Hi Marta, we want a palm-sized quadcopter with a camera and propeller guards for the online shop. It's for people who have never flown before. It sends live video to a phone over Wi-Fi (VGA is enough), holds its height by itself, and shows at a glance which end is the front. The guards should keep the blades off walls and furniture when somebody drifts into them. Plan on 100,000 a year. Landed cost has to stay under 13 dollars, so that we can sell it at 40.

Ready to fly, guards on, it has to fit the 130 x 130 x 40 mm space in our mailing box and weigh under 50 g. We need 6.9 minutes in the air from a 3.7 V supply, at an average draw of 12.7 W, and a total lift of at least 1.5 times the weight so that a beginner can catch a drop. It must charge from the USB lead we already stock: the charger (4.2 V, 0.3 A) sits in the USB plug, and the other end is a two-way JST SH plug with 1 mm pitch.

Now the returns. Couriers drop boxes, so nothing heavy may come loose at a 100 g shock. People buy a second battery: they should be able to swap it in seconds without tools, and not be able to damage it by handling or put it in the wrong way round. Worn motors are the usual reason these things come back, so our repair bench must be able to change one with a small screwdriver and no soldering. A jammed propeller mustn't burn out its motor. And the front should look like a proper camera and still do so after a month of being wiped and pocketed.

The designer's answer:

## What the targets mean in grams and amperes

- Energy: 12.7 W x 0.115 h = 1.46 Wh, or 395 mAh at 3.7 V. A 400 mAh cell would have to give 99 % of its charge in flight, and its voltage sags too low for the motors before that. A larger cell must go in, sized for the draw of the weighed craft and for the charge that stays unused; tray, lid and bay grow with it, and its weight comes off the lift ratio.
- Lift: I plan for 39 g. Hover then takes 9.75 gf a rotor, and the 1.5 ratio takes 14.6 gf.
- Shock: a battery pack of about 13 g pulls 0.013 x 981 = 13 N at 100 g, which friction or a light snap won't hold.
- Cost: few pieces, one main plastic, brushed motors and a bought camera module.

## Four rotors and a body between them

| Choice | Taken | Alternative | Why it loses |
|---|---|---|---|
| Drive | 45.6 mm propellers straight on the motor shafts | 57 mm, near the most that fits 130 mm | Ideal hover power falls by 20 %, but torque for the same lift grows with diameter. At 1.5 times 39 g it is 0.8 x 14.6/19 x 57/45.6 = 0.77 mN m, which leaves almost none of the motor's rated 0.8 for heavier propellers and guards |
| Guards | a 123° arc outside each rotor | full rings | 106 mm more rod each, 0.8 g in all, on sides that a flat wall can't reach, though a chair leg can |
| Battery | hard cartridge in the belly | soft cell with a plug behind a door | cheaper, but the owner handles a bare pouch |
| Guard joint | moulded in one with arm cover and motor cap | clipped-on guard | four more pieces and a joint at the most loaded place |

The motors stand at 63 x 60 mm. Over the guards the craft measures 116 x 113 mm, and it is 34 mm tall to the propeller hubs.

## Does the motor carry it?

Each motor is a coreless 7 x 16 mm can with 0.77 mN m/A and 1.1 ohm.

- Full throttle: 30,000 rpm needs 3,142 rad/s x 0.00077 = 2.4 V, plus 1.1 A x 1.1 ohm = 1.2 V. That makes 3.6 V at the motor; the cell gives 3.7 V, less what contacts, transistors and leads lose.
- Lift there is about 19 gf a rotor: 4 x 19 / 39 = 1.9 times the weight.
- Hover takes 0.45 mN m, against 0.8 rated and 1.5 peak.
- The can sits between four crush ribs in its pod, 6.8 mm across their tips. Peak torque puts 1.5 / 3.5 = 0.43 N on them. The motor's own bearings take the 0.19 N of lift, and a lip in the arm cover keeps the can down.
- The arm is a closed box, 7.4 mm wide at its narrowest, with 0.9 mm walls. Lift bends it with only 0.19 N x 22 mm = 4 N mm, so moulding and handling set the wall.

The propeller hub is pressed 4 mm onto the 1 mm shaft and grips it by three flats, so it needs no screw.

## How much wall a guard can stop

The rod is 1.5 mm thick on a 25.6 mm radius, about 2 mm clear of the blade tips in plan. A wall must push it in by 25.6 + 0.75 - 22.8 = 3.55 mm before it meets a blade. I estimate 1.8 mm of give per newton. That makes 2 N and 3.5 mJ, or 39 g at 0.4 m/s. The rod lies almost level with the blade tips, so it may touch a blade sooner, from 2 mm on, which a bump at 0.25 m/s brings. Thicker struts would stop more, but they weigh more and block more of the rotor's wash. I accept a guard for drifting, not for crashing. But beginners may well drift faster than this, so the rod must move outward, for which the mailing box leaves 7 mm a side. How far, and how stiff the longer struts must be, has to be worked out and tried; it costs some weight.

Furniture is a miss as well. Between the rods' ends 53 mm stay open ahead and astern, and 41 mm at each side, so a chair leg can reach the blades. The arcs must run further round to close these gaps, which takes part of the full rings' 0.8 g.

## A battery that swings in

The cartridge is 52.4 x 21 x 9.8 mm. A tongue at its front enters a slot in the nose, then the tail swings up past a spring-loaded retainer until two side catches snap in.

The catches alone let go at about 5 N at the tail. In the 100 g shock half of the 13 N arrives there, plus 2.4 N from the battery contacts. So the retainer's hook reaches 0.75 mm under a step in the cartridge and holds by shape. A thumb draws it back 1.5 mm. The cartridge's front is wider than the tail end of the bay, so it can't go in backwards; upside down, its tongue misses the slot.

Three sprung contacts, rated 10 A, carry plus, minus and the cell's thermistor. Full throttle takes 4.7 A and bursts 8.3 A; the cell gives 25 x 0.4 = 10 A. The stock lead reaches its charge socket through a port in the cartridge's rear wall. A protection chip, which opens at 9.5 A, guards the cell.

## Height, heat and a jammed rotor

A barometer under open-cell foam holds the height. The Wi-Fi module turns up to 0.25 A x 3.7 V = 0.9 W into heat above the same board. A soft pad leads that heat up into an aluminium spreader under the canopy. The rear propellers blow air in through two notches, and it leaves by two slots in the tail.

A shunt measures the total current. The controller is to stop the motors when the current stays 0.7 A above what the throttle asks for 0.3 s.

## What each piece is made of

At 100,000 a year moulds pay for nearly everything.

| Pieces | Material and process | What that asks of the shape |
|---|---|---|
| Lower shell | ABS, injection moulded | at least 0.5° of draft on most walls; three slides for catch windows and nose slot |
| Arm covers, two of each hand | ABS, moulded | no slides |
| Canopy, spine | ABS, moulded | tall openings lean 3° where the mould halves meet; one slide for the tail vents |
| Barrel trim | ABS, moulded, chrome plated | gate hidden under the spine |
| Lamp windows | clear PC, moulded | light guide in one with the pane |
| Lens face | black ABS, moulded | gate on its hidden back |
| Bezel and ring | aluminium 6061-T6, turned from tube, anodised (in the model only the ring is yet) | plain steps and grooves |
| Propellers | PP, moulded | blade kept 0.8 mm thick to near the tip so that it fills |
| Battery tray, lid | ABS, moulded, welded ultrasonically | 0.3 mm ridge to melt |
| Retainer; its spring | ABS, moulded; stainless wire, coiled | |
| Heat spreader | aluminium 1050-H14, stamped | flat |
| Two circuit boards | FR-4, 0.8 mm | |
| Foam pads | foam, die cut | |

At the turned bezel and its ring looks outweigh cost: anodising is part of the metal and doesn't peel when wiped. Motors, cell, camera module, contacts, connectors, switch, screws and stop pins are bought.

## Leads, assembly and changing a motor

Each motor's two leads go down out of the can, up a duct on the pod and along the closed arm to a small plug on the flight board. Pin 1 is plus on all four sockets, so a plug in the wrong socket can't reverse its motor.

Assembly runs upward from the lower shell:

1. Retainer, spring and stop pins; flight board.
2. Motors, camera and Wi-Fi module; plugs.
3. Arm covers: each is set down 0.4 mm inboard, slid out under a loop on its pod, and held by two screws from below.
4. Canopy with spine, trim, windows, spreader and foam, held by two screws from inside the battery bay.
5. Lens face, bezel, propellers, cartridge.

To change a motor, pull off its propeller, turn the other three fore and aft so that their blades clear the canopy, take out the battery, undo two canopy screws and two arm screws, lift the canopy, push the cover 0.4 mm inboard and lift it too, and unplug. Spare motors are bought with leads and plug on, so the bench has nothing to solder. The covers' roots lie under the canopy, so even a broken guard means lifting it.

## Check against the brief

| Target | Verdict |
|---|---|
| 130 x 130 x 40 mm | met as drawn: 116 x 113 x 34 mm; the wider guards must stay within the 7 mm left a side |
| Under 50 g | to be weighed with the larger cell and wider guards: 39 g planned without them, but the pieces may add up to 42 g, which leaves 8 g for both, and the lift may allow less |
| 6.9 min at 12.7 W, 3.7 V | missed: 1.48 Wh / 12.7 W = 7.0 min, but only with the cell emptied, and at 42 g hover draws more |
| Lift 1.5 times weight | to be tested at the final weight on a nearly empty cell: by calculation with 3.6 V at the motors 1.9, or 1.8 at 42 g, but only 76 / 50 = 1.5, with nothing in hand for a sagging cell, if the larger cell and wider guards bring it to 50 g; they must stay lighter than that, or stronger motors go in |
| Guards keep blades off walls and furniture | walls: by estimate up to 0.4 m/s, though from 0.25 m/s the guard itself may touch a blade; missed at speed. Chair legs: missed until longer arcs close the gaps |
| Holds its height | to be tested, with the Wi-Fi module warm |
| VGA video to a phone | met by the bought module; range to be tested |
| Front and back told apart | two lamps ahead, one behind; daylight to be tested |
| Stock charging lead | met: two-way JST SH socket; the battery comes out to charge |
| 100 g shock | to be tested; cartridge hooked, motors trapped under their caps |
| Battery swap | met for tools and direction: none needed, one way in; the time is to be tested, and whether the hard case withstands drops and a key across its open pads |
| Motor change | met by layout: four screws, one plug, and spare motors bought with the plug on; the pull that frees the propeller is to be tested, as is the grip of the flattened crush ribs on a second can |
| Jammed propeller | to be tested; it depends on firmware still to be written |
| Looks like a camera, and lasts | metal rim, but plated trim behind it; wear to be tested |
| 13 dollars landed | not costed, and a priced parts list is due before release; served by brushed direct drive, guards moulded with the covers, and ABS for most pieces |

The model that follows still has the 400 mAh cell, the close guards with their gaps and a bare bezel; all three must change before release.

design.py (build123d, millimetres) builds the pieces and their assembly, and ends with product, the parts list, where each made piece names the folder of its shop programs. Its other words: bodies: what moves as one, the first standing still; joins: how the copies of a body hold; joints: a tree, each at 0 in the pose drawn; holds_by: the pair that keeps a setting, or hand, or load; flexible: thin and springy; stops: copies that meet at the end of a range; springs: their two ends; cables: drawn only; order: each copy with the way it comes from, and how far; show: about six seconds of the product at work; yearly: how many are made in a year; spec: the ratings, loads, sizes and flows of such a product; aside: pushed off its place meanwhile; drives: what moves each axis; tools: tool points with their payload; balances: it walks, flies, swims or balances. Part 1 of 2:

FILE: design.py
"""The nose points to -y, the craft's left side is +x."""
import functools
import math

from build123d import *


WALL, SKIN = 0.9, 1.0  # of the frame and its arms; of the covers and the cartridge's floor and roof
DRAFT, SHUT_OFF = 1.0, 3.0  # of walls; of the edges of openings at which the mould's halves shut on each other
INSIDE_R = 0.5  # where the arms meet the tub, and its deck meets the walls above and below
SEAM = 17.0  # lower shell below, covers and canopy above
ARC = "arc"  # marks a point of a plan that an arc passes through
LOW = (Align.CENTER, Align.CENTER, Align.MIN)
HIGH = (Align.CENTER, Align.CENTER, Align.MAX)

# Rotors: name, side (x), end (y), hand (1 is anticlockwise from above), angle of the blades
MOTOR_X, MOTOR_Y = 31.5, 30.0
ROTORS = [("front left", 1, -1, -1, 45), ("front right", -1, -1, 1, -45), ("rear right", -1, 1, -1, 45), ("rear left", 1, 1, 1, -52)]

# Motor: coreless 7 x 16
MOTOR_D, MOTOR_L, MOTOR_NOSE = 7.0, 16.0, 2.5
SHAFT_D, SHAFT_OUT = 1.0, 5.0
MOTOR_TOP = 23.8
MOTOR_SEAT = MOTOR_TOP - MOTOR_L
GRIP = 0.05  # the flats or ribs in a small bore are drawn this far into the shaft or pin, and yield into the room between them
CRUSH, CRUSH_RIB = 0.1, 0.7  # four V ribs are drawn this far into the can, and their tips flatten; their depth

# Propeller: rows are radius, chord, blade angle, rise of the chord's middle, thickness
HUB_D, HUB_BOTTOM, HUB_TOP, BLADE_Z = 4.5, 24.8, 34.0, 31.2
BLADE = [(1.2, 3.3, 32, -0.3, 1.7), (2.6, 3.3, 31, -0.15, 1.1), (4, 3.8, 29, -0.1, 0.85), (8, 5.7, 24, -0.1, 0.8), (12, 7.0, 19, 0, 0.8), (15.5, 7.2, 16, 0.1, 0.8), (18.5, 6.3, 14, 0.2, 0.8),
         (20.8, 4.7, 13, 0.35, 0.75), (22.2, 2.8, 12, 0.45, 0.6), (22.8, 1.0, 12, 0.5, 0.3)]
BLADE_EDGE = 0.2  # the aerofoil runs out to this, fore and aft; the blade stays thick to near its tip so that it fills
AEROFOIL = [(0, 0), (0.25, 0.84), (0.6, 1), (0.86, 0.8), (1, 0)]  # its back from the trailing edge on, in shares of chord and arch

# Limb, about the motor's axis with +x outward. Arm rows: x, half width, height over the seam, depth under it
ARM_ANGLE = 37.5
ARM = [(-27, 5.0, 3.55, 3.0), (-21, 4.6, 3.45, 2.9), (-15, 4.15, 3.3, 2.75), (-10, 3.8, 3.15, 2.65), (-7, 3.7, 3.15, 2.85), (-4.8, 3.85, 3.5, 3.4), (-2.4, 4.2, 4.6, 4.5)]
ARM_ROOT = 11.3  # the cover ends here, under the canopy
ARM_SCREWS = (-21.7, -9.0)
POD_R, POD_LOW_R, POD_BOTTOM, CAP_R, CAP_HOLE = 5.0, 4.15, 1.4, 4.85, 5.8
CAP_LIP = MOTOR_TOP + 0.15
CAP_TOP = CAP_LIP + WALL
FOOT_R, FOOT_RING = 3.1, (3.3, 2.9, 4.3)  # ring: radius, from, to
NOTCH_W, NOTCH_TOP, NOTCH_CORNER = 4.2, 5.5, 0.7
DUCT_R, DUCT_W, DUCT_CORNER, DUCT_SWEEP = 5.7, 3.9, 0.6, (11.2, 7.3)  # the sweep into the arm: from this z, to this radius
DUCT_BORE = (4.8, 2.1)  # reach, width
LOOP_BAR, LOOP_R, LOOP_ANGLE, LOOP_ROOT = (18.0, 19.5), (5.1, 6.15), 76, 13.2
LUG_R, LUG_W, LUG_ANGLE = 5.42, 3.2, 36
COVER_SLIDE = 0.4  # a cover is set down this far inboard, then pushed out so that its lug hooks under the loop
GUARD_R, GUARD_Z, GUARD_ROD, GUARD_ANGLE, GUARD_SKEW = 25.6, 30.6, 1.5, 123, 2
SLEEVE_D, SLEEVE_ANGLE = 1.75, 16  # the rod is thicker where a strut meets it
# Strut rows: radius, angle from the arm's line, z, height, thickness
STRUT = [(4.3, 63, 19.5, 4.4, 1.6), (6.2, 57, 19.2, 3.8, 1.6), (8.1, 53.5, 18.85, 3.15, 1.55), (10, 51, 18.5, 2.5, 1.5), (12, 49, 18.1, 1.85, 1.5), (14, 47.5, 18.0, 1.55, 1.5),
         (16, 46.2, 18.85, 1.5, 1.5), (17.8, 45.2, 20.0, 1.5, 1.5), (19.5, 44.2, 21.35, 1.5, 1.5), (20.9, 43.4, 23.0, 1.45, 1.5), (22.1, 42.7, 24.9, 1.4, 1.5), (23.2, 42.1, 26.8, 1.35, 1.5),
         (24.2, 41.6, 28.4, 1.3, 1.55), (25, 41.2, 29.65, 1.25, 2.1), (GUARD_R, 41, GUARD_Z, 1.2, 3.3)]
STRUT_SECTION = [(1, 0), (0.97, 0.55), (0.84, 0.84), (0.55, 0.97)]  # a quarter of it: flat sides, round corners

# Screws: thread-forming 1.4
SCREW_D, SCREW_HEAD, SCREW_HEAD_H, PILOT, CLEARANCE, POCKET, BOSS_D = 1.4, 2.7, 1.16, 1.1, 1.6, 2.9, 3.0
ARM_SCREW_L, BODY_SCREW_L, SCREW_SEAT, BOSS_TOP = 3.5, 5, 15.5, 16.2
TIP_ROOM = 0.5
BODY_SCREWS = [(6.7, 24.4), (-7.6, -16.8)]  # the front one lies behind the battery

# Lower shell: plans are the half at +x, from nose to tail
TUB = {SEAM: [(8.6, -27.5), (12.1, -25.3), (14.6, -10.4), (12.2, 0, ARC), (14.6, 10.4), (12.5, 26.2), (7.6, 29.15)],
       14.6: [(8.55, -27.35), (11.9, -25.25), (13.5, -10.4), (12.0, 0, ARC), (13.5, 10.4), (12.1, 26.2), (7.55, 29.1)],
       12.2: [(8.5, -27.2), (11.7, -25.2), (11.9, -10.4), (11.7, 0, ARC), (11.9, 10.4), (11.7, 26.2), (7.5, 29.05)]}
ROOM_TOP = [(10.2, -25.1), (11.2, -24.3), (13.6, -10.4), (11.3, 0, ARC), (13.6, 10.4), (11.6, 25.7), (7.3, 28.2)]
ROOM_FLOOR = [(10.1, -25.0), (11.0, -24.2), (12.4, -10.4), (11.1, 0, ARC), (12.4, 10.4), (11.2, 25.6), (7.2, 28.1)]
BAY = [(9.4, -25.05), (10.65, -23.8), (10.65, 25.65), (7.15, 28.0)]
BAY_RIM, BAY_ROOF, NOSE_Y = 10.0, 13.9, -26.2
KEEL, BELLY = 4.3, 3.9  # the lower edge of nose and tail; the underside of the cartridge
DECK = BAY_ROOF + WALL
NOSE_RIB_X, NOSE_RIB_ROUND, NOSE_BOW = 7.1, 0.45, 0.5  # the lower edge of the nose hangs by this much in the middle
CORNER = 1.2  # of the tail, its hood and the canopy, seen from above
CATCH_W, CATCH_Y, CATCH_Z = 8.4, 0.7, (12.1, 13.6)  # windows for the cartridge's side catches
SLOT_W, SLOT_Z = 8.6, (7.3, 8.5)  # slot for its tongue
TAIL = [(7.2, 28.3), (7.2, 33.7), (0, 34.9, ARC)]
TAIL_ROOM = [(6.15, 29.1), (6.15, 33.1), (0, 33.95, ARC)]
RAIL_X, RAIL_TOP, TUNNEL_TOP, TUNNEL_END, WELL_X = 4.95, 5.5, 8.8, 33.75, 4.5
CONTACT_AT, CONTACT_SIZE, CONTACT_PITCH = (-4.1, 24.4), (7.0, 4.2), 2.2
POSTS = [(4.2, -6.0), (-4.2, 6.0)]  # carry both boards
POST_D = (2.8, 1.8, 1.0)
SPRUE_AT, SPRUE_HOLE = (0, 0), 3.5  # the shell is fed in the middle of its deck, and the sprue is drilled away

# Canopy: crown rows are y, z in the middle, z at the crown's reach
CANOPY = [(8.7, -27.7), (12.3, -25.4), (14.8, -10.3), (12.4, 0, ARC), (14.8, 10.3), (12.7, 26.3), (7.4, 29.4)]
HORN_STEP = (8.6, -26.2, 18.5)  # the nose is stepped up within this x and ahead of this y, to this z
CANOPY_LEAN, CANOPY_BEVEL = 0.17, 0.7
CANOPY_CROWN = (16, ((-30, 22.1, 19.6), (-22, 23.4, 20.3), (-14, 24.6, 20.7), (-6, 25.2, 20.8), (4, 24.9, 20.8), (16, 24.2, 20.9), (31, 23.4, 20.8)))
SPINE = [(0, -12.8, ARC), (3.7, -11.6), (7.65, 27.5), (7.25, 33.7), (0, 34.9, ARC)]
SPINE_CROWN = (9, ((-14, 25.0, 23.0), (-8, 25.9, 24.1), (0, 26.3, 24.7), (12, 26.1, 24.7), (24, 25.5, 24.2), (36, 24.6, 23.2)))
SPINE_SEAT, SPINE_ROUND, HOOD_Y = 22.6, 0.9, 27.0
BRIDGES = [(-10.2, -6.8), (5.0, 8.4), (20.6, 24.6)]  # under the spine
PEG_D, CEMENT = 1.4, 0.1  # the gap all round what is cemented
WIFI_HOLDS, BOARD_HOLD = [(4.2, -8.3), (-4.2, 7.6)], (-8.9, 23.9)  # pegs that keep the Wi-Fi board down and back the battery contacts
INLET, OUTLET_X, OUTLETS = ((8.9, 11.3), 19.0), 4.5, [(19.8, 20.7), (21.9, 22.8)]  # vents: x and top of the canopy's, under the rear propellers; half width and z of the hood's
BARREL_R, BARREL_STEP, BARREL_CUFF = 6.35, -21.8, -23.0
BARREL_SLOT = [(6.5, -29), (6.5, BARREL_CUFF), (3.6, -11.0)]
BARREL_FLARE = [(9.0, -29), (7.8, BARREL_CUFF), (3.65, -11.0)]
TRIM_SEAT, TRIM_PEG_Y, TRIM_END = 21.4, -16.4, -11.5
FRONT_LAMP, TAIL_LAMP = (9.2, -20.4), (0, 26.2)
FRONT_WINDOW = [(-1.7, -1.7), (1.5, -0.7), (1.8, 1.6), (-1.8, 0.9)]
TAIL_WINDOW = (5.6, 3.2)
FRONT_FLANGE, TAIL_FLANGE = (2.8, 4.4, 1.0), (4.6, 3.6, 1.0)
FRONT_WINDOW_SEAT, TAIL_WINDOW_SEAT, GUIDE_END, GUIDE_D = 21.0, 23.9, 18.1, 1.5

# Camera
LENS_Z, LENS_D, FACE_D, FACE_Y, APERTURE = 18.6, 6.0, 9.4, -29.7, 4.0
BEZEL_D, BEZEL_L, BEZEL_STEP = 11.6, 3.4, 1.7
BEZEL_GROOVES, BEZEL_GROOVE = (2.0, 2.7), (0.4, 0.2)  # from the front; width and depth
BEZEL_SEAM, BEZEL_SEAM_ANGLE = 0.25, 60  # a level line across its face: depth, and the angle of its V
RING_D, RING_BORE, RING_L, RING_CHAMFER, BEZEL_CHAMFER = 12.0, 11.0, 1.0, 0.15, 0.2
BEZEL_LAND, BEZEL_BORE = RING_BORE - 0.06, FACE_D + CEMENT
FACE_L, FACE_BACK = NOSE_Y - FACE_Y, 0.6  # inside the bezel the face ends short of the nose, which leaves room for its gate's scar
CAMERA_BASE = (7.4, 3.6)  # across, long

# Boards
BOARD_Z, BOARD_T, BOARD_X, BOARD_TAIL = BOSS_TOP, 0.8, 10.3, (4.6, 33.4)
BOARD_TOP = BOARD_Z + BOARD_T
WIFI_Z, WIFI_T, WIFI_SIZE = 19.0, 0.6, (12.0, 26.0)
WIFI_CHIP, WIFI_CHIP_AT = (5.8, 6.0, 0.9), (-0.3, -5.6)
GAP_PAD = (5, 6, 1.2)  # free size; it leads the module's heat up into the spreader, away from gyro and barometer
SPREADER_X, SPREADER_Y, SPREADER_T, SPREADER_CORNER = 6.0, (-10.5, 22.5), 0.2, 1.0  # aluminium, under the canopy's bridges and back to the vents
SWITCH_AT, SWITCH_BODY, SWITCH_KNOB = (0, 31.2), (-1.0, 1.6), 3.5  # the knob stands 1.4 out of the tail
AERIAL_X, AERIAL_D = 4.3, 0.5


def plan(half, z, inset=0.0):
    """A level face that is symmetric about x = 0, from its half at +x; inset moves every side inward."""
    ring = [*half, *((-p[0], *p[1:]) for p in reversed(half) if p[0])]
    spots = [Vector(p[0], p[1], z) for p in ring]
    inward = [Vector(0, 0, 1).cross(b - a).normalized() for a, b in zip(spots, spots[1:] + spots[:1])]
    spots = [p + (inward[i - 1] + inward[i]) * (inset / (1 + inward[i - 1].dot(inward[i]))) for i, p in enumerate(spots)]
    edges = []
    for i, point in enumerate(ring):
        after = (i + 1) % len(ring)
        if ARC in point:
            edges.append(Edge.make_three_point_arc(spots[i - 1], spots[i], spots[after]))
        elif ARC not in ring[after]:
            edges.append(Edge.make_line(spots[i], spots[after]))
    return Face(Wire(edges))


def drafted(half, z0, z1, inset=0.0, lean=math.tan(math.radians(DRAFT))):
    """The plan from z0 to z1; its sides lean inward on the way."""
    if lean < 0:
        z0, z1, inset, lean = z1, z0, inset + lean * abs(z1 - z0), -lean
    with BuildPart() as body:
        outline = plan(half, z0, inset)
        extrude(outline if z1 > z0 else -outline, abs(z1 - z0), taper=math.degrees(math.atan(lean)))
    return body.part


def block(x, y, z, draft=0.0):
    """A box between pairs of coordinates; with draft it narrows from the first z to the second."""
    with BuildPart() as body:
        with BuildSketch(Plane.XY.offset(z[0])):
            with Locations((sum(x) / 2, sum(y) / 2)):
                Rectangle(abs(x[1] - x[0]), abs(y[1] - y[0]))
        extrude(amount=z[1] - z[0], taper=draft)
    return body.part


def shut_off(x, y, z):
    """A box that lies between the pairs of coordinates at the second z, and widens from there by the lean of a shut-off."""
    grow = abs(z[1] - z[0]) * math.tan(math.radians(SHUT_OFF))
    return block(*((min(pair) - grow, max(pair) + grow) for pair in (x, y)), z, SHUT_OFF)


def peg(at, d, z0, z1, draft=0.0):
    """A round pin or hole, d across at z0; with draft it narrows toward z1."""
    base = Plane((*at, z0), z_dir=(0, 0, z1 - z0))
    high = abs(z1 - z0)
    return Solid.make_cone(d / 2, d / 2 - high * math.tan(math.radians(draft)), high, base) if draft else Solid.make_cylinder(d / 2, high, base)


def grip_bore(at, d, mouth, end, ribs=0):
    """A bore that grips a pin of diameter d by three flats or, in hard plastic, by crush ribs; it has a lead-in at its mouth."""
    with BuildPart() as bore:
        with BuildSketch(Plane((*at, mouth))):
            Circle(d / 2 + GRIP * (3 if ribs else 1))
            if ribs:
                with PolarLocations(d / 2 - GRIP, ribs, 90):
                    Polygon((0, 0), (0.3, -0.2), (0.3, 0.2), align=None, mode=Mode.SUBTRACT)
            else:
                RegularPolygon(d / 2 - GRIP, 3, major_radius=False, mode=Mode.INTERSECT)
        extrude(amount=end - mouth)
        add(peg(at, d + 0.5, mouth, mouth + math.copysign(0.45, end - mouth), 40))
    return bore.part


def turned(profile, angle=360):
    """A profile of (r, z) turned about z, evenly to both sides of +x."""
    with BuildPart() as body:
        with BuildSketch(Plane.XZ.rotated((0, 0, -angle / 2 if angle < 360 else 90))):
            Polygon(*profile, align=None)
        revolve(axis=Axis.Z, revolution_arc=angle)
    return body.part


def both(half):
    return (-half, half)


@functools.cache
def crown(shape, drop=0.0):
    """All that lies under a doubly curved roof."""
    reach, rows = shape
    with BuildPart() as body:
        for y, middle, side in rows:
            with BuildSketch(Plane.XZ.offset(-y)):
                with BuildLine():
                    ThreePointArc((reach, side - drop), (0, middle - drop), (-reach, side - drop))
                    Polyline((-reach, side - drop), (-reach, 12), (reach, 12), (reach, side - drop))
                make_face()
        loft()
    return body.part


def roof_edges(part):
    """The edges round a body's highest face."""
    return max(part.faces(), key=lambda face: face.center().Z).edges()


def upright_edges(part):
    return part.edges().filter_by(lambda edge: abs((edge % 0.5).Z) > 0.9)


def limb_place(side, end):
    return Location((side * MOTOR_X, end * MOTOR_Y, 0), (0, 0, math.degrees(math.atan2(end * math.sin(math.radians(ARM_ANGLE)), side * math.cos(math.radians(ARM_ANGLE))))))


LIMBS = [limb_place(side, end) for _, side, end, _, _ in ROTORS]


@functools.cache
def arm(way, wall=0.0):
    """The arm above (way 1) or below (-1) the seam; with a wall, the room in it, which runs past the seam."""
    with BuildPart() as body:
        for x, half, high, deep in ARM:
            w, base = half - wall, SEAM - way * (0.3 if wall else 0)
            top = base + (SEAM + way * ((high if way > 0 else deep) - wall) - base) * 16 / 15
            with BuildSketch(Plane.YZ.offset(x - (0.2 if wall and x == ARM[0][0] else 0))):
                with BuildLine():
                    Bezier((w, base), (0.96 * w, top), (0.75 * w, top), (-0.75 * w, top), (-0.96 * w, top), (-w, base))
                    Line((-w, base), (w, base))
                make_face()
        loft()
    return body.part


# ---------------------------------------------------------------- lower shell
def pod_notches():
    """The windows at the pod's foot, outboard and inboard, which leave the foot standing between them."""
    ring_r, ring_from, ring_to = FOOT_RING
    with BuildPart() as cut:
        add(block(both(8), both(NOTCH_W / 2 + 0.1), (-1, NOTCH_TOP), DRAFT))
        fillet(roof_edges(cut.part).filter_by(Axis.X), NOTCH_CORNER)
        add(turned([(0, -2), (FOOT_R - 0.15, -2), (FOOT_R, ring_from), (ring_r - 0.04, ring_from), (ring_r, ring_to), (0, ring_to)]), mode=Mode.SUBTRACT)
    return cut.part


def loop_window():
    """The opening of the loop, in which the cover's lug sits."""
    with BuildPart() as cut:
        add(block((3, 8), both(LUG_W / 2 + 0.5), (LOOP_ROOT - 1, LOOP_BAR[0]), DRAFT))
    return cut.part


def lower_limb():
    with BuildPart() as limb:
        with BuildPart(mode=Mode.PRIVATE) as loop:
            add(turned([(4.0, LOOP_ROOT), (4.6, LOOP_ROOT), (5.7, 15.2), (LOOP_R[1], SEAM), (LOOP_R[1] - 0.05, LOOP_BAR[1]), (LOOP_R[0] + 0.45, LOOP_BAR[1]), (LOOP_R[0], LOOP_BAR[1] - 0.7), (LOOP_R[0], SEAM), (4.0, SEAM)], LOOP_ANGLE))
            add(loop_window(), mode=Mode.SUBTRACT)
        add(turned([(0, 0), (FOOT_R - 0.4, 0), (FOOT_R - 0.1, 0.3), (FOOT_R - 0.07, POD_BOTTOM), (POD_LOW_R - 0.3, POD_BOTTOM), (POD_LOW_R, POD_BOTTOM + 0.35), (POD_R, SEAM), (0, SEAM)]))
        add(loop.part)
        add(arm(-1))
        with BuildPart() as duct:  # the duct for the leads sweeps up into the arm
            knee, top = (-DUCT_R - 0.15, DUCT_SWEEP[0]), (-DUCT_SWEEP[1], DECK - 0.2)
            with BuildSketch(Plane.XZ):
                with BuildLine():
                    Polyline(top, (top[0], SEAM - 0.5), (-3, SEAM - 0.5), (-3, NOTCH_TOP), (-DUCT_R, NOTCH_TOP), knee)
                    TangentArc(knee, top, tangent=(-0.03, 1))
                make_face()
            extrude(amount=DUCT_W, both=True)
            add(block((-12, 0), both(DUCT_W / 2 + 0.2), (SEAM, NOTCH_TOP - 1), 1.5), mode=Mode.INTERSECT)
            fillet([edge for edge in duct.edges() if knee[0] - 1 < (edge @ 0.5).X < -DUCT_R and abs((edge @ 0.5).Y) > 1], DUCT_CORNER)
    return limb.part


def lower_limb_room():
    """Motor bore, hollow foot, duct and arm channel, less the motor's ribs and the screw bosses."""
    tip = MOTOR_D / 2 - CRUSH
    with BuildPart() as rib:
        for z, r in ((4, tip), (SEAM - 3.2, tip), (SEAM - 2.2, tip + 0.35)):  # all four end in a lead-in, below the arm's channel
            with BuildSketch(Plane.XY.offset(z)):
                Polygon((r, 0), (r + CRUSH_RIB, -0.4), (r + CRUSH_RIB, 0.4), align=None)
        loft(ruled=True)
    with BuildPart() as room:
        add(turned([(0, WALL), (2.1, WALL), (2.25, FOOT_RING[2]), (3.36, FOOT_RING[2]), (3.55, MOTOR_SEAT), (3.68, SEAM - 0.4), (3.9, SEAM), (3.9, SEAM + 1), (0, SEAM + 1)]))
        with PolarLocations(0, 4, 45):
            add(rib.part, mode=Mode.SUBTRACT)
        for side in (1, -1):  # the can's rim stands on these
            add(block(both(0.6), (side * 2.5, side * 4), (FOOT_RING[2] - 1, MOTOR_SEAT), DRAFT), mode=Mode.SUBTRACT)
        add(block((-DUCT_BORE[0] - 0.15, -2.8), both(DUCT_BORE[1] / 2 + 0.1), (SEAM + 1, NOTCH_TOP - 0.2), 0.7))
        with BuildSketch(Plane.XZ):  # the duct's mouth opens out for the leads' bend
            Polygon((-4, 12), (-4.7, 12), (-6.3, 15.2), (-6.4, SEAM + 0.2), (-4, SEAM + 0.2), align=None)
        extrude(amount=DUCT_BORE[1] / 2 - 0.1, both=True)
        add(arm(-1, WALL))
        for x in ARM_SCREWS:
            add(block((x - POCKET / 2 - WALL, x + POCKET / 2 + WALL), both(6), (DECK - 0.5, BOSS_TOP)), mode=Mode.SUBTRACT)
    return room.part


def screw_pocket(at):
    with BuildPart() as cut:
        add(peg(at, POCKET + 0.1, 11, SCREW_SEAT, DRAFT))
        add(peg(at, CLEARANCE, SCREW_SEAT, BOSS_TOP))
    return cut.part


def bay_room():
    """The roof's edge is rounded, but for the lengths at which the cartridge's catches rise to it."""
    square = drafted(BAY, 2, BAY_ROOF, -0.1, 0.01)
    with BuildPart() as room:
        add(square)
        fillet(roof_edges(room.part), INSIDE_R)
        add(square & block(both(12), [CATCH_Y + y for y in both(CATCH_W / 2)], (CATCH_Z[0], DECK)))
    return room.part


def tail_wells():
    """The room in the tail, with two wells down to the retainer's rails."""
    with BuildPart() as room:
        add(drafted(TAIL_ROOM, SEAM + 1, RAIL_TOP, lean=0.012))
        add(shut_off(both(WELL_X), (28, 36), (RAIL_TOP - 1, TUNNEL_TOP + WALL)), mode=Mode.SUBTRACT)
        add(shut_off(both(8), (28, TAIL_ROOM[0][1] + 0.1), (RAIL_TOP - 1, TUNNEL_TOP)), mode=Mode.SUBTRACT)
    return room.part


def tail_tunnel():
    """The retainer's way, open to the bay and below."""
    with BuildPart() as room:
        add(drafted([(5.95, 27), (5.95, 32.9), (0, TUNNEL_END, ARC)], 3, TUNNEL_TOP, -0.05, 0.012))
        for side in (1, -1):
            add(block((side * RAIL_X, side * 7), (TAIL_ROOM[0][1] + 0.35, 36), (2, RAIL_TOP)), mode=Mode.SUBTRACT)
        add(block(both(RAIL_X), (30, 37), (3, RAIL_TOP + 0.1)))
    return room.part


def nose_plate():
    """The front wall below the bay's rim, with its two ribs and short cheeks."""
    with BuildPart() as nose:
        add(drafted([(9.9, NOSE_Y - 0.05), (11.55, -24.3), (11.55, -23.0)], min(TUB) + 0.3, 3, lean=0.012))
        rib = block((NOSE_RIB_X - 0.3, 8.4), (-27.1, -25.5), (min(TUB) + 0.5, 3), DRAFT)
        rib = rib.fillet(NOSE_RIB_ROUND, upright_edges(rib).sort_by(Axis.Y)[:2].sort_by(Axis.X)[1:])
        add([rib, rib.mirror(Plane.YZ)])
        with BuildSketch(Plane.XZ.offset(22)):
            with BuildLine():
                ThreePointArc((-8.6, KEEL), (0, KEEL - NOSE_BOW), (8.6, KEEL))
                Polyline((8.6, KEEL), (12, 7.2), (12, 14), (-12, 14), (-12, 7.2), (-8.6, KEEL))
            make_face()
        extrude(amount=7, mode=Mode.INTERSECT)
    return nose.part


def tub_room():
    with BuildPart() as room:
        loft([plan(ROOM_FLOOR, DECK), plan(ROOM_TOP, SEAM)], ruled=True)
        fillet(room.faces().sort_by(Axis.Z)[0].edges(), INSIDE_R)
        add(block(both(CAMERA_BASE[0] / 2), (ROOM_FLOOR[0][1], CAMERA_BACK), (DECK, SEAM)))  # the camera stands square against the front wall
    return room.part


def arm_roots(part):
    """The four long creases in which the arms meet the tub."""
    creases = part.edges().filter_by(GeomType.BSPLINE).filter_by(lambda edge: edge.length > 2 * ARM[0][1] and min(TUB) + 1 < (edge @ 0.5).Z < DECK - 0.5)
    return creases.filter_by(lambda edge: ARM_ROOT < abs((edge @ 0.5).X) < ARM_ROOT + 2)


def catch_windows(reach=13):
    return [block((side * 9, side * reach), (CATCH_Y - CATCH_W / 2, CATCH_Y + CATCH_W / 2), CATCH_Z) for side in (1, -1)]


def tongue_slot(reach=-27):
    return block(both(SLOT_W / 2), (reach, -24), SLOT_Z)


def lower_shell_as_moulded():
    with BuildPart() as limb:
        add(lower_limb())
        add([lower_limb_room(), pod_notches()], mode=Mode.SUBTRACT)
        add(screw_pocket((ARM_SCREWS[1], 0)), mode=Mode.SUBTRACT)
    tail = drafted(TAIL, SEAM, KEEL + 0.1, lean=0.012)
    tail = tail.fillet(CORNER, upright_edges(tail).sort_by(Axis.Y)[-2:])
    with BuildPart() as shell:
        loft([plan(half, z) for z, half in TUB.items()])
        add(drafted(BAY, min(TUB) + 0.5, BAY_RIM, -WALL - 0.1))
        add([nose_plate(), tail])
        add(drafted([(NOSE_RIB_X, -30), (NOSE_RIB_X, NOSE_Y)], SEAM, 3, lean=-0.01), mode=Mode.SUBTRACT)
        channel = arm(-1, WALL / 2) & block((ARM[0][0] + 0.2, 0), both(6), (10, 20))
        add([place * channel for place in LIMBS], mode=Mode.SUBTRACT)
        add([place * limb.part for place in LIMBS])
        fillet(arm_roots(shell.part), INSIDE_R)
        add([tub_room(), bay_room(), tail_wells(), tail_tunnel()], mode=Mode.SUBTRACT)
        add([
            block(both(BARREL_R), (NOSE_Y, NOSE_Y + WALL), (SEAM - 1, LENS_Z)),  # cradle of the lens
            *(block((side * (NOSE_RIB_X + 0.05), side * (HORN_STEP[0] - 0.15)), (-27.4, HORN_STEP[1] - 0.1), (SEAM, HORN_STEP[2] - 0.15)) for side in (1, -1)),  # the ribs' tops key the canopy
            *(block((side * (CAMERA_BASE[0] / 2 + 0.1), side * (CAMERA_BASE[0] / 2 + 0.1 + WALL)), (NOSE_Y + 0.5, -22.8), (DECK, SEAM)) for side in (1, -1)),  # the camera's pocket
            *(place * peg((ARM_SCREWS[0], 0), POCKET + 2 * WALL - 0.2, DECK - 0.1, BOSS_TOP) for place in LIMBS),
            *(peg(at, POCKET + 2 * WALL, DECK, BOSS_TOP) for at in BODY_SCREWS),
            *(peg(at, *step) for at in POSTS for step in zip(POST_D, (DECK, BOARD_Z, WIFI_Z), (BOARD_Z, WIFI_Z, WIFI_Z + WIFI_T + 0.4), (DRAFT, DRAFT, 0))),
            *(block((x - 1.45, x + 1.45), (TAIL_ROOM[0][1] - 0.2, y + 1.5), (TUNNEL_TOP + WALL, STOP_PIN_TOP), DRAFT) for x, y in STOP_PINS),  # the pins' heads seat here
        ])
        add([
            block(both(BOARD_TAIL[0] + 0.2), (27.5, 30), (BOARD_Z, SEAM + 1)),  # the board's tail lies here
            *(grip_bore(at, STOP_PIN_D, STOP_PIN_TOP, TUNNEL_TOP, ribs=3) for at in STOP_PINS),
            barrel(LENS_D / 2 + CEMENT, NOSE_Y - 1, NOSE_Y + 2),
            contact_window(BAY_ROOF, DECK), *catch_windows(), tongue_slot(),
            *(screw_pocket(at) for at in BODY_SCREWS),
            *(place * screw_pocket((ARM_SCREWS[0], 0)) for place in LIMBS),
        ], mode=Mode.SUBTRACT)
    return shell.part


def make_lower_shell():
    with BuildPart() as shell:
        add(lower_shell_as_moulded())
        add(peg(SPRUE_AT, SPRUE_HOLE, BAY_ROOF - 0.5, DECK + 0.5), mode=Mode.SUBTRACT)
    return shell.part


def contact_window(z0, z1):
    return block(*([c - s / 2 - 0.2, c + s / 2 + 0.2] for c, s in zip(CONTACT_AT, CONTACT_SIZE)), (z0, z1))


# ---------------------------------------------------------------- arm cover with motor cap and guard
def strut():
    spots = [Vector(r, 0, z).rotate(Axis.Z, angle) for r, angle, z, _, _ in STRUT]
    path = Edge.make_spline(spots)
    section = [Vector(*p).rotate(Axis.Z, 90 * quarter) for quarter in range(4) for p in STRUT_SECTION]
    with BuildPart() as body:
        for spot, (_, _, _, high, thick) in zip(spots, STRUT):
            along = path.tangent_at(spot)
            with BuildSketch(Plane(spot, x_dir=along.cross(Vector(0, 0, 1)).cross(along), z_dir=along)):
                with BuildLine():
                    Spline(*((p.X * high / 2, p.Y * thick / 2) for p in section), periodic=True)
                make_face()
        loft()
    return body.part


def guard_rod():
    """An arc of five lengths: two tips, two sleeves and the bow between them."""
    ends = [STRUT[-1][1] - SLEEVE_ANGLE / 2, STRUT[-1][1] + SLEEVE_ANGLE / 2, GUARD_ANGLE / 2]
    ends = [*(-angle for angle in reversed(ends)), *ends]
    with BuildPart() as rod:
        for start, end, d in zip(ends, ends[1:], (GUARD_ROD, SLEEVE_D) * 3):
            with BuildSketch(Plane.XZ.rotated((0, 0, start))):
                with Locations(Location((GUARD_R, GUARD_Z), 45)):
                    Circle(d / 2)
            revolve(axis=Axis.Z, revolution_arc=end - start)
        tips = rod.faces().filter_by(GeomType.PLANE).sort_by(Axis.X)[:2]
        fillet([edge for face in tips for edge in face.edges()], 0.45)
    return rod.part


def cap_room():
    """The bore lies a little outboard, which leaves room to slide the cover past the can."""
    with BuildPart() as room:
        with Locations((COVER_SLIDE / 2, 0)):
            add(turned([(0, SEAM - 1), (4.0, SEAM - 1), (4.0, SEAM), (3.83, SEAM + 0.3), (3.76, CAP_LIP), (0, CAP_LIP)]))
        add(peg((0, 0), CAP_HOLE, CAP_LIP, CAP_TOP))
    return room.part


def root_side():
    """All that lies outboard of the cover's root, in the limb's frame."""
    return limb_place(1, 1).inverse() * block((ARM_ROOT, 70), (0, 70), (10, 40))


def make_arm_cover_a():
    """For the rear left and the front right arm."""
    with BuildPart() as cover:
        add(peg((0, 0), 2 * POD_R, SEAM, CAP_TOP, math.degrees(math.atan2(POD_R - CAP_R, CAP_TOP - SEAM))))
        fillet(cover.edges().sort_by(Axis.Z)[-1], 0.6)
        add(arm(1))
        with BuildPart():  # the guard
            add([one.rotate(Axis.Z, GUARD_SKEW) for one in (guard_rod(), strut(), strut().mirror(Plane.XZ))])
        add(turned([(4.5, SEAM), (LUG_R, SEAM), (LUG_R, LOOP_BAR[0] - 0.15), (4.5, LOOP_BAR[0] - 0.15)], LUG_ANGLE))  # lug for the pod's loop
        add(arm(1, WALL), mode=Mode.SUBTRACT)
        for x in ARM_SCREWS:
            add(peg((x, 0), BOSS_D, SEAM + 2.7 + (ARM_SCREWS[1] - x) * 0.02, BOSS_TOP, 0.7))
            add(peg((x, 0), PILOT, BOSS_TOP, SCREW_SEAT + ARM_SCREW_L + TIP_ROOM), mode=Mode.SUBTRACT)
        add(cap_room(), mode=Mode.SUBTRACT)
        add(root_side(), mode=Mode.INTERSECT)
    return cover.part


def make_arm_cover_b():
    """For the front left and the rear right arm."""
    with BuildPart() as cover:
        add(make_arm_cover_a())
        mirror(about=Plane.XZ, mode=Mode.REPLACE)
    return cover.part


# ---------------------------------------------------------------- canopy, spine, barrel trim, windows
@functools.cache
def canopy_body(wall=0.0):
    below = 0.5 if wall else 0
    with BuildPart() as body:
        add(drafted(CANOPY, SEAM - below, 27, wall - below * CANOPY_LEAN, CANOPY_LEAN))
        if not wall:
            fillet(upright_edges(body.part), CORNER)
        add(crown(CANOPY_CROWN, wall * 1.05), mode=Mode.INTERSECT)
        if not wall:
            chamfer(roof_edges(body.part), CANOPY_BEVEL)
    return body.part


def barrel_slot(grow=0.0):
    """The valley in which the barrel lies; its sides open out toward the top."""
    with BuildPart() as cut:
        loft([plan(BARREL_SLOT, SEAM - 1, -grow), plan(BARREL_SLOT, 20.8, -grow - 0.05), plan(BARREL_FLARE, 25.8, -grow - 0.05)], ruled=True)
    return cut.part


def spine_slot(z0=SEAM - 1):
    return drafted([*SPINE[:-2], (SPINE[-3][0] + 0.01, 31)], z0, 27, -0.02 - 0.01 * (z0 - SEAM + 1), -0.01)


def under_valley():
    """Behind the trim's cuff the valley's walls end above the board."""
    return shut_off(both(12), (BARREL_CUFF + 0.2, -5), (10, TRIM_SEAT - SKIN))


def arches():
    """The ways for the four arm covers through the canopy's skirt."""
    with BuildPart() as cut:
        with Locations(*LIMBS):
            add(arm(1, -0.2))
        add(block(both(ARM_ROOT - 0.15), both(40), (10, 30)), mode=Mode.SUBTRACT)
    return cut.part


def horn_step():
    return block(both(HORN_STEP[0]), (-30, HORN_STEP[1]), (SEAM - 1, HORN_STEP[2]))


def inlets():
    """Notches in the canopy's two rear faces."""
    x, top = INLET
    return [block((side * x[0], side * x[1]), (25.2, 30), (SEAM - 1, top), SHUT_OFF) for side in (1, -1)]


def front_window_plug(z0, z1, grow=0.0):
    with BuildPart() as plug:
        with BuildSketch(Plane((*FRONT_LAMP, z0))) as pane:
            Polygon(*FRONT_WINDOW, align=None)
            fillet(pane.vertices(), 0.5)
            offset(amount=grow)
        extrude(amount=z1 - z0)
    return plug.part


def tail_window_plug(z0, z1, grow=0.0):
    with BuildPart() as plug:
        with BuildSketch(Plane((*TAIL_LAMP, z0))):
            SlotOverall(TAIL_WINDOW[0] + 2 * grow, TAIL_WINDOW[1] + 2 * grow, rotation=90)
        extrude(amount=z1 - z0)
    return plug.part


SPINE_PEGS = [(0, sum(y) / 2) for y in BRIDGES]


def make_canopy():
    with BuildPart() as canopy:
        with BuildPart():  # what hangs inside
            add(barrel_slot(SKIN))
            add(under_valley(), mode=Mode.SUBTRACT)
            add(block(both(12), (TRIM_PEG_Y + 1.6, -5), (10, 30)), mode=Mode.SUBTRACT)
            add(block(both(12), both(30), (10, SEAM)), mode=Mode.SUBTRACT)
            for y in BRIDGES:
                add(block(both(9 if y[0] > 10 else 6.8 + 0.1 * y[0]), y, (27, SPINE_SEAT - SKIN), DRAFT / 2))
            pad = front_window_plug(FRONT_WINDOW_SEAT, 25, 0.8)
            add([pad, pad.mirror(Plane.YZ)])
            for x in both(1.05):  # two ribs carry the barometer's foam
                add(block([BARO_AT[0] + x + way for way in both(WALL / 2 + 0.06)], [BARO_AT[1] + y for y in both(FOAM_SIZE[1] / 2)], (25, FOAM_SEAT), DRAFT * 0.7))
            add(canopy_body(SKIN / 2), mode=Mode.INTERSECT)
            add(block(both(20), both(40), (10, SEAM)), mode=Mode.SUBTRACT)
        add(canopy_body() - canopy_body(SKIN))
        with BuildPart(mode=Mode.SUBTRACT):  # the opening for spine and barrel, which the bridges cross
            add([spine_slot(), barrel_slot()])
            for y in BRIDGES:
                add(block(both(12), (y[0] + 0.1, y[1] - 0.1), (10, SPINE_SEAT)), mode=Mode.SUBTRACT)
            add(block(both(12), (TRIM_PEG_Y - 1.6, TRIM_PEG_Y + 1.6), (10, TRIM_SEAT)), mode=Mode.SUBTRACT)
        add([arches(), horn_step(), *inlets()], mode=Mode.SUBTRACT)
        pane = front_window_plug(FRONT_WINDOW_SEAT - 1, 26)
        add([pane, pane.mirror(Plane.YZ)], mode=Mode.SUBTRACT)
        for at, top in zip(BODY_SCREWS, (SPINE_SEAT, SPINE_SEAT + 0.25)):
            add(peg(at, BOSS_D + 0.2, top, BOARD_TOP, 0.7))
            add(peg(at, PILOT, BOARD_TOP, SCREW_SEAT + BODY_SCREW_L + TIP_ROOM), mode=Mode.SUBTRACT)
        add([peg(at, PEG_D, SPINE_SEAT - SKIN + 0.2, WIFI_Z + WIFI_T + 0.1, DRAFT) for at in WIFI_HOLDS])
        add(peg(BOARD_HOLD, PEG_D + 0.2, SPINE_SEAT - 0.3, BOARD_TOP, DRAFT))
        for at in [*SPINE_PEGS, (0, TRIM_PEG_Y)]:
            add(peg(at, PEG_D + 2 * CEMENT, 19, 24), mode=Mode.SUBTRACT)
    return canopy.part


@functools.cache
def spine_body(wall=0.0):
    with BuildPart() as body:
        add(drafted(SPINE, SEAM - (0.5 if wall else 0), 28, wall * 1.08 + 0.03, 0.011))
        add(crown(SPINE_CROWN, wall * 1.03), mode=Mode.INTERSECT)
        if not wall:
            fillet(upright_edges(body.part).sort_by(Axis.Y)[-2:], CORNER)
            fillet(roof_edges(body.part), SPINE_ROUND)
    return body.part


def hood_notches():
    """For the switch's lever, and a snug one that holds the aerial."""
    return [block(both(2.1), (32.5, 36), (SEAM - 1, BOARD_TOP + 1.6)), block((AERIAL_X - 0.5, AERIAL_X + 0.5), (32, 36), (SEAM - 1, SEAM + AERIAL_D + 0.05))]


def outlets(reach=36):
    return [block(both(OUTLET_X), (32.5, reach), z) for z in OUTLETS]


def spine_underside():
    """Ahead of the hood the spine ends on the canopy's bridges."""
    with BuildPart() as cut:
        with BuildSketch(Plane.YZ):
            Polygon((-30, 10), (HOOD_Y + (SPINE_SEAT - 10) * math.tan(math.radians(SHUT_OFF)), 10), (HOOD_Y, SPINE_SEAT), (-30, SPINE_SEAT), align=None)
        extrude(amount=20, both=True)
    return cut.part


def make_spine():
    with BuildPart() as spine:
        add(spine_body())
        add(spine_body(SKIN), mode=Mode.SUBTRACT)
        add(spine_underside(), mode=Mode.SUBTRACT)
        with BuildPart():  # pegs, and the seat of the tail window
            for at in SPINE_PEGS:
                add(peg(at, PEG_D + 0.1, 27, SPINE_SEAT, 0.6))
                add(peg(at, PEG_D, SPINE_SEAT, SPINE_SEAT - SKIN))
            add(tail_window_plug(TAIL_WINDOW_SEAT, 27, 0.8))
            add(crown(SPINE_CROWN, SKIN / 2), mode=Mode.INTERSECT)
        add(tail_window_plug(TAIL_WINDOW_SEAT, 28), mode=Mode.SUBTRACT)
        add([*hood_notches(), *outlets()], mode=Mode.SUBTRACT)
    return spine.part


def barrel(r, y0, y1):
    return Solid.make_cylinder(r, y1 - y0, Plane((0, y0, LENS_Z), x_dir=(0, 0, -1), z_dir=(0, 1, 0)))


def trim_underside():
    """The trim stands on the cradle in front, and on the canopy's bridge behind its cuff."""
    with BuildPart() as cut:
        with BuildSketch(Plane.YZ):
            Polygon((-30, 10), (0, 10), (0, TRIM_SEAT), (BARREL_CUFF, TRIM_SEAT), (BARREL_CUFF - 0.2, LENS_Z), (-30, LENS_Z), align=None)
        extrude(amount=20, both=True)
    return cut.part


def make_barrel_trim():
    with BuildPart() as trim:
        add(barrel(BARREL_R, NOSE_Y, BARREL_STEP))
        fillet(trim.faces().sort_by(Axis.Y)[0].edges(), 0.5)
        chamfer(trim.faces().sort_by(Axis.Y)[-1].edges(), 0.2)
        add(barrel(BARREL_R - 0.08, BARREL_STEP, TRIM_END))
        add(drafted(BARREL_SLOT, LENS_Z, 26, 0.02), mode=Mode.INTERSECT)
        with BuildPart(mode=Mode.SUBTRACT):
            add(barrel(BARREL_R - SKIN - 0.08, NOSE_Y + SKIN, -10))
            add(drafted([(5.45, -29), (5.45, BARREL_CUFF), (2.3, -10)], LENS_Z - 1, 26), mode=Mode.INTERSECT)
        add(trim_underside(), mode=Mode.SUBTRACT)
        add(drafted(SPINE, SPINE_SEAT - CEMENT, 27, -0.03, 0), mode=Mode.SUBTRACT)  # its walls run on under the spine, where one takes the gate
        add(barrel(LENS_D / 2 + CEMENT, NOSE_Y - 1, NOSE_Y + SKIN), mode=Mode.SUBTRACT)
        add(peg((0, TRIM_PEG_Y), PEG_D + 0.1, LENS_Z + BARREL_R - 0.6, TRIM_SEAT, 0.9))
        add(peg((0, TRIM_PEG_Y), PEG_D, TRIM_SEAT, TRIM_SEAT - SKIN))
        with Locations((0, TRIM_PEG_Y, LENS_Z + BARREL_R + 0.7)):  # the dimple
            Sphere(1.15, mode=Mode.SUBTRACT)
    return trim.part


def flange(at, size, seat):
    return block(*((c - s / 2, c + s / 2) for c, s in zip(at, size)), (seat, seat - size[2]))


def make_window_left():
    """The pane, a flange fore and aft, and a light guide down to the lamp."""
    with BuildPart() as window:
        add(front_window_plug(FRONT_WINDOW_SEAT, 25, -CEMENT))
        add(crown(CANOPY_CROWN), mode=Mode.INTERSECT)
        add(flange(FRONT_LAMP, FRONT_FLANGE, FRONT_WINDOW_SEAT))
        add(peg(FRONT_LAMP, GUIDE_D, FRONT_WINDOW_SEAT - 1, GUIDE_END, DRAFT))
    return window.part


def make_window_right():
    with BuildPart() as window:
        add(make_window_left())
        mirror(about=Plane.YZ, mode=Mode.REPLACE)
    return window.part


def make_tail_window():
    with BuildPart() as window:
        add(tail_window_plug(TAIL_WINDOW_SEAT, 27, -CEMENT))
        add(crown(SPINE_CROWN), mode=Mode.INTERSECT)
        add(flange(TAIL_LAMP, TAIL_FLANGE, TAIL_WINDOW_SEAT))
        add(peg(TAIL_LAMP, GUIDE_D + 0.1, TAIL_WINDOW_SEAT - 1, GUIDE_END, DRAFT))
    return window.part


# ---------------------------------------------------------------- lens face, bezel, ring: z is the lens axis, 0 at the nose
def make_lens_face():
    long = FACE_L
    with BuildPart() as face:
        add(turned([(LENS_D / 2 + CEMENT, FACE_BACK + 0.3), (LENS_D / 2 + 0.3, FACE_BACK), (FACE_D / 2, FACE_BACK), (FACE_D / 2, long - 0.6), (FACE_D / 2 - 0.15, long),
                    (APERTURE / 2 + 0.3, long), (APERTURE / 2, long - 0.4), (APERTURE / 2, long - 1), (LENS_D / 2 + CEMENT, long - 1)]))
    return face.part


def make_bezel():
    width, depth = BEZEL_GROOVE
    with BuildPart() as bezel:
        Cylinder(BEZEL_D / 2, BEZEL_L - BEZEL_STEP, align=LOW)
        Cylinder(BEZEL_LAND / 2, BEZEL_L, align=LOW)
        chamfer(bezel.edges().sort_by(Axis.Z)[-1], BEZEL_CHAMFER)
        with BuildSketch(Plane.XZ):
            with Locations(*[(BEZEL_D / 2, BEZEL_L - at - width / 2) for at in BEZEL_GROOVES]):
                Rectangle(2 * depth, width)
        revolve(axis=Axis.Z, mode=Mode.SUBTRACT)
        Cylinder(BEZEL_BORE / 2, BEZEL_L, align=LOW, mode=Mode.SUBTRACT)
        with BuildSketch(Plane.YZ):
            Polygon((0, BEZEL_L - BEZEL_SEAM), *((y, BEZEL_L) for y in both(BEZEL_SEAM * math.tan(math.radians(BEZEL_SEAM_ANGLE / 2)))), align=None)
        extrude(amount=BEZEL_D / 2, both=True, mode=Mode.SUBTRACT)
    return bezel.part


def make_bezel_ring():
    with BuildPart() as ring:
        Cylinder(RING_D / 2, RING_L, align=LOW)
        chamfer(ring.edges().sort_by(Axis.Z)[-1], RING_CHAMFER)
        Cylinder(RING_BORE / 2, RING_L, align=LOW, mode=Mode.SUBTRACT)
    return ring.part

# ---------------------------------------------------------------- propellers
def blade_plane(r, angle, rise):
    """Across the blade at radius r; x runs along the chord to the leading edge."""
    return Plane((r, 0, BLADE_Z + rise), x_dir=Vector(0, 1, 0).rotate(Axis.X, angle), z_dir=(1, 0, 0))


def make_propeller_ccw():
    with BuildPart() as propeller:
        edge = BLADE_EDGE / 2
        for r, chord, angle, rise, thick in BLADE:  # flat below, arched above
            with BuildSketch(blade_plane(r, angle, rise)):
                with BuildLine():
                    Spline(*(((along - 0.5) * chord, edge + high * (thick - BLADE_EDGE)) for along, high in AEROFOIL))
                    Polyline((chord / 2, edge), (chord / 2, -edge), (-chord / 2, -edge), (-chord / 2, edge))
                make_face()
        add(loft().rotate(Axis.Z, 180))
        with BuildSketch(Plane.YZ):  # the hub, widest at the blades
            with BuildLine():
                Polyline((0, HUB_TOP), (0, HUB_BOTTOM), (HUB_D / 2 - 0.1, HUB_BOTTOM), (HUB_D / 2, BLADE_Z), (HUB_D / 2 - 0.03, HUB_TOP - 1.5))
                TangentArc((HUB_D / 2 - 0.03, HUB_TOP - 1.5), (0.8, HUB_TOP), tangent=(-0.02, 1))
                Line((0.8, HUB_TOP), (0, HUB_TOP))
            make_face()
        revolve(axis=Axis.Z)
        add(grip_bore((0, 0), SHAFT_D, HUB_BOTTOM, MOTOR_TOP + SHAFT_OUT), mode=Mode.SUBTRACT)  # it ends on the shaft's tip
        add(peg((0, 0), 1.1, HUB_TOP, HUB_TOP - 3, DRAFT), mode=Mode.SUBTRACT)
    return propeller.part


def make_propeller_cw():
    with BuildPart() as propeller:
        add(make_propeller_ccw())
        mirror(about=Plane.XZ, mode=Mode.REPLACE)
    return propeller.part


# ---------------------------------------------------------------- battery cartridge and its retainer
CASE_PLAY, CASE_SEAM, CASE_WALL = 0.15, 9.5, 1.1
CASE_TOP = BAY_ROOF - 0.2
CASE = [*BAY[:2], (BAY[2][0], BAY[2][1] - 0.25), (BAY[3][0] + 0.15, BAY[3][1] - 0.35)]  # short of the bay behind, so that it can swing in
CASE_X, CASE_FRONT, CASE_REAR = CASE[1][0] - CASE_PLAY, CASE[0][1] + CASE_PLAY, CASE[-1][1] - CASE_PLAY
TAB_W, TAB_T, TAB_SLIT, TAB_ROOT, BARB, BARB_Z, BARB_RAMP, TONGUE = 7.6, 1.0, 1.0, 6.2, 0.45, 13.0, 0.7, 1.15
LIP, DIRECTOR = (0.5, 0.6), (0.36, 0.3)  # width and height of the tray's lip, which locates the lid, and of its ridge, which melts in the weld
LAND = CASE_WALL - LIP[0] - 0.05  # the lid's rim
NAIL_LIP = (3.0, 0.6, (6.2, 7.4))  # on both rear corners: length, reach, z

# The cell lies on tape, against a pad in front; 0.7 over it is free for swelling, and 0.5 behind it for its length
CELL_SIZE, CELL_PAD, CELL_PLAY = (18, 40, 7), (16, 6, 0.5), 0.5
CELL_Z, CELL_FRONT = BELLY + SKIN, CASE_FRONT + CASE_WALL + CELL_PAD[2] + 0.05
CELL_REAR = CELL_FRONT + CELL_SIZE[1]
FENCE_X, FENCE_Y = 4.5, (CELL_REAR + CELL_PLAY, CELL_REAR + CELL_PLAY + CASE_WALL)  # two walls keep the cell off the board's edge

# The battery board lies on two ledges and their pegs, 0.25 under the welded lid
PACK_OUTLINE = [(9.15, FENCE_Y[1] - 0.2), (9.15, 24.55), (6.7, 26.25)]
PACK_BOARD_Z = CASE_TOP - SKIN - 0.25 - BOARD_T
PACK_LEDGE_X, PACK_LEDGE_END, PACK_PEG_D, PACK_HOLE_D = 7.3, 24.6, 1.1, 1.3
PACK_PEGS, PACK_LEAD_AT = [(x, 19.6) for x in both(7.95)], (1.5, 19.75)
CHARGE_AT, CHARGE_SOCKET, PORT_PLAY = (4.1, 23.15), (4.0, (-1.675, 2.575), 2.95), 0.4  # JST SH: width, back and mouth, height

# The retainer's hook lies 0.75 under the cartridge's step, and draws back behind the bay's wall
HOOK_X, HOOK_Y, HOOK_TOP, HOOK_RAMP, RETAINER_TRAVEL = 4.0, 26.7, 7.4, 60, 1.5
RETAINER_PAD = [(RAIL_X - 0.15, 28.15), (RAIL_X - 0.15, 33.6), (2.6, 35.1), (0, 35.9, ARC)]
STOP_PINS, STOP_PIN_D, STOP_PIN_L, STOP_PIN_HEAD, STOP_PIN_TOP = [(x, 30.2) for x in both(2.95)], 1.0, 4, (1.8, 0.6), 11.5
RETAINER_SPARE = 0.2  # with the cartridge out it runs this much further forward, squarely onto both pins
SPRING_D, SPRING_WIRE, SPRING_Y, SPRING_Z, SPRING_FREE = 2.4, 0.25, (29.2, 33.7), 7.2, 5.8


def case_body(z, wall=0.0):
    """The cartridge from its seam to z, down for the tray or up for the lid."""
    return drafted(CASE, CASE_SEAM, z, CASE_PLAY + wall)


def tray_slits():
    high = BAY_ROOF - TAB_ROOT
    half = TAB_SLIT / 2 + high * math.tan(math.radians(SHUT_OFF))  # they open out upward, so that each catch tapers from its root
    with BuildPart() as cut:
        with BuildSketch(Plane.YZ) as slits:
            with Locations(*[(CATCH_Y + y, TAB_ROOT) for y in both((TAB_W + TAB_SLIT) / 2)]):
                Polygon((-TAB_SLIT / 2, 0), (TAB_SLIT / 2, 0), (half, high), (-half, high), align=None)
            fillet(slits.vertices().group_by(Axis.Y)[0], TAB_SLIT / 2)
        extrude(amount=12, both=True)
    return cut.part


def lid_notches(grow=0.0):
    return [block((side * 8.9, side * 12), [CATCH_Y + y for y in both(TAB_W / 2 + 0.4 + grow)], (CASE_TOP + 0.5, CASE_SEAM - 0.5), SHUT_OFF) for side in (1, -1)]


def charge_port(z0, z1):
    """The way for the charging lead's plug, through the rear wall from z0 to z1."""
    return shut_off([CHARGE_AT[0] + x for x in both(CHARGE_SOCKET[0] / 2 + PORT_PLAY)], (CASE_REAR - 2, CASE_REAR + 1), (z0, z1))


def nail_lips(top=NAIL_LIP[2][1], flare=0.0):
    long, reach, (bottom, _) = NAIL_LIP
    a, b = (Vector(*corner) for corner in CASE[2:])
    with BuildPart() as lips:
        with BuildSketch(Plane((a + b) / 2, x_dir=b - a, z_dir=(0, 0, 1)).offset(bottom)):
            Rectangle(long, 2 * (reach - CASE_PLAY))
        extrude(amount=top - bottom, taper=-flare)
        mirror(about=Plane.YZ)
    return lips.part


def make_battery_tray():
    base, high = DIRECTOR
    lean = (base / 2 - 0.02) / high
    with BuildPart() as tray:
        add(case_body(BELLY))
        fillet(tray.faces().sort_by(Axis.Z)[0].edges(), 1.1)
        add(nail_lips())
        with BuildPart():  # the ridge, as moulded, and the lip
            add(drafted(CASE, CASE_SEAM, CASE_SEAM + high, CASE_PLAY + (LAND - base) / 2, lean))
            add(drafted(CASE, CASE_SEAM, CASE_SEAM + high, CASE_PLAY + (LAND + base) / 2, -lean), mode=Mode.SUBTRACT)
            add(case_body(CASE_SEAM + LIP[1], CASE_WALL - LIP[0]))
            add(drafted(CASE, CASE_SEAM, CASE_SEAM + LIP[1], CASE_PLAY + CASE_WALL, -0.02), mode=Mode.SUBTRACT)
            add(lid_notches(1.5), mode=Mode.SUBTRACT)
        with BuildPart(mode=Mode.SUBTRACT) as room:
            add(case_body(CELL_Z, CASE_WALL))
            fillet(room.faces().sort_by(Axis.Z)[0].edges(), 0.3)
            add(block(both(HOOK_X + 0.3 + CASE_WALL), (HOOK_Y - CASE_WALL, 29), (BELLY, HOOK_TOP + SKIN), DRAFT / 2), mode=Mode.SUBTRACT)
        with BuildPart():  # fence, ledge and peg on each side
            add(block((FENCE_X, CASE_X - CASE_WALL + 0.3), (FENCE_Y[0] - 0.06, FENCE_Y[1] + 0.06), (CELL_Z, CASE_SEAM), DRAFT / 2))
            add(block((FENCE_X, PACK_PEGS[1][0]), FENCE_Y, (CASE_SEAM, PACK_BOARD_Z)))
            add(block((PACK_LEDGE_X - 0.06, PACK_LEDGE_X + 1.3), (FENCE_Y[0] - 0.06, PACK_LEDGE_END), (CELL_Z, PACK_BOARD_Z), DRAFT * 0.55))
            add(peg(PACK_PEGS[1], PACK_PEG_D, PACK_BOARD_Z, PACK_BOARD_Z + BOARD_T - 0.2))
            add(peg(PACK_PEGS[1], PACK_PEG_D, PACK_BOARD_Z + BOARD_T - 0.2, PACK_BOARD_Z + BOARD_T + 0.1, 40))
            mirror(about=Plane.YZ)
        add(block(both(HOOK_X + 0.35), (HOOK_Y - 0.04, 29), (BELLY - 1, HOOK_TOP), DRAFT), mode=Mode.SUBTRACT)  # step for the retainer
        add(charge_port(CASE_TOP, PACK_BOARD_Z - CHARGE_SOCKET[2] - PORT_PLAY / 2), mode=Mode.SUBTRACT)
        add(block(both(CASE_X - TAB_T), [CATCH_Y + y for y in both(TAB_W / 2 + 0.3)], (CASE_SEAM, TAB_ROOT), DRAFT), mode=Mode.SUBTRACT)  # the tabs are thinned
        with BuildSketch(Plane.XZ.offset(-CATCH_Y)):  # side detents, ramped at 30 degrees both ways: 5 N at the tail draws the cartridge out
            Polygon((CASE_X - TAB_T, CASE_SEAM), (CASE_X, CASE_SEAM), (CASE_X + 0.06, BARB_Z - BARB_RAMP), (CASE_X + BARB, BARB_Z - 0.04), (CASE_X + BARB, BARB_Z + 0.04),
                    (CASE_X + 0.06, BARB_Z + BARB_RAMP), (CASE_X - TAB_T + 0.04, BARB_Z + BARB_RAMP), align=None)
            mirror(about=Plane.YZ)
        extrude(amount=TAB_W / 2, both=True)
        add(tray_slits(), mode=Mode.SUBTRACT)
        with BuildSketch(Plane.YZ):  # tongue for the nose's slot
            Polygon((CASE_FRONT + 0.5, SLOT_Z[0] + 0.1), (CASE_FRONT - TONGUE, SLOT_Z[0] + 0.1), (CASE_FRONT - TONGUE, SLOT_Z[0] + 0.7), (CASE_FRONT, SLOT_Z[1] - 0.1), (CASE_FRONT + 0.5, SLOT_Z[1] - 0.1), align=None)
        extrude(amount=SLOT_W / 2 - 0.25, both=True)
    return tray.part


def make_battery_lid():
    with BuildPart() as lid:
        add(case_body(CASE_TOP))
        fillet(lid.faces().sort_by(Axis.Z)[-1].edges(), 0.7)
        add([case_body(CASE_TOP - SKIN, CASE_WALL), case_body(CASE_SEAM + LIP[1] + 0.05, LAND)], mode=Mode.SUBTRACT)
        add([*lid_notches(), charge_port(CASE_SEAM - 1, PACK_BOARD_Z + PORT_PLAY / 2)], mode=Mode.SUBTRACT)
        add(block([CONTACT_AT[0] + x for x in both(CONTACT_PITCH + 0.95)], [CONTACT_AT[1] + y for y in both(1.7)], (CASE_TOP - SKIN, CASE_TOP)), mode=Mode.SUBTRACT)  # over the gold pads
    return lid.part
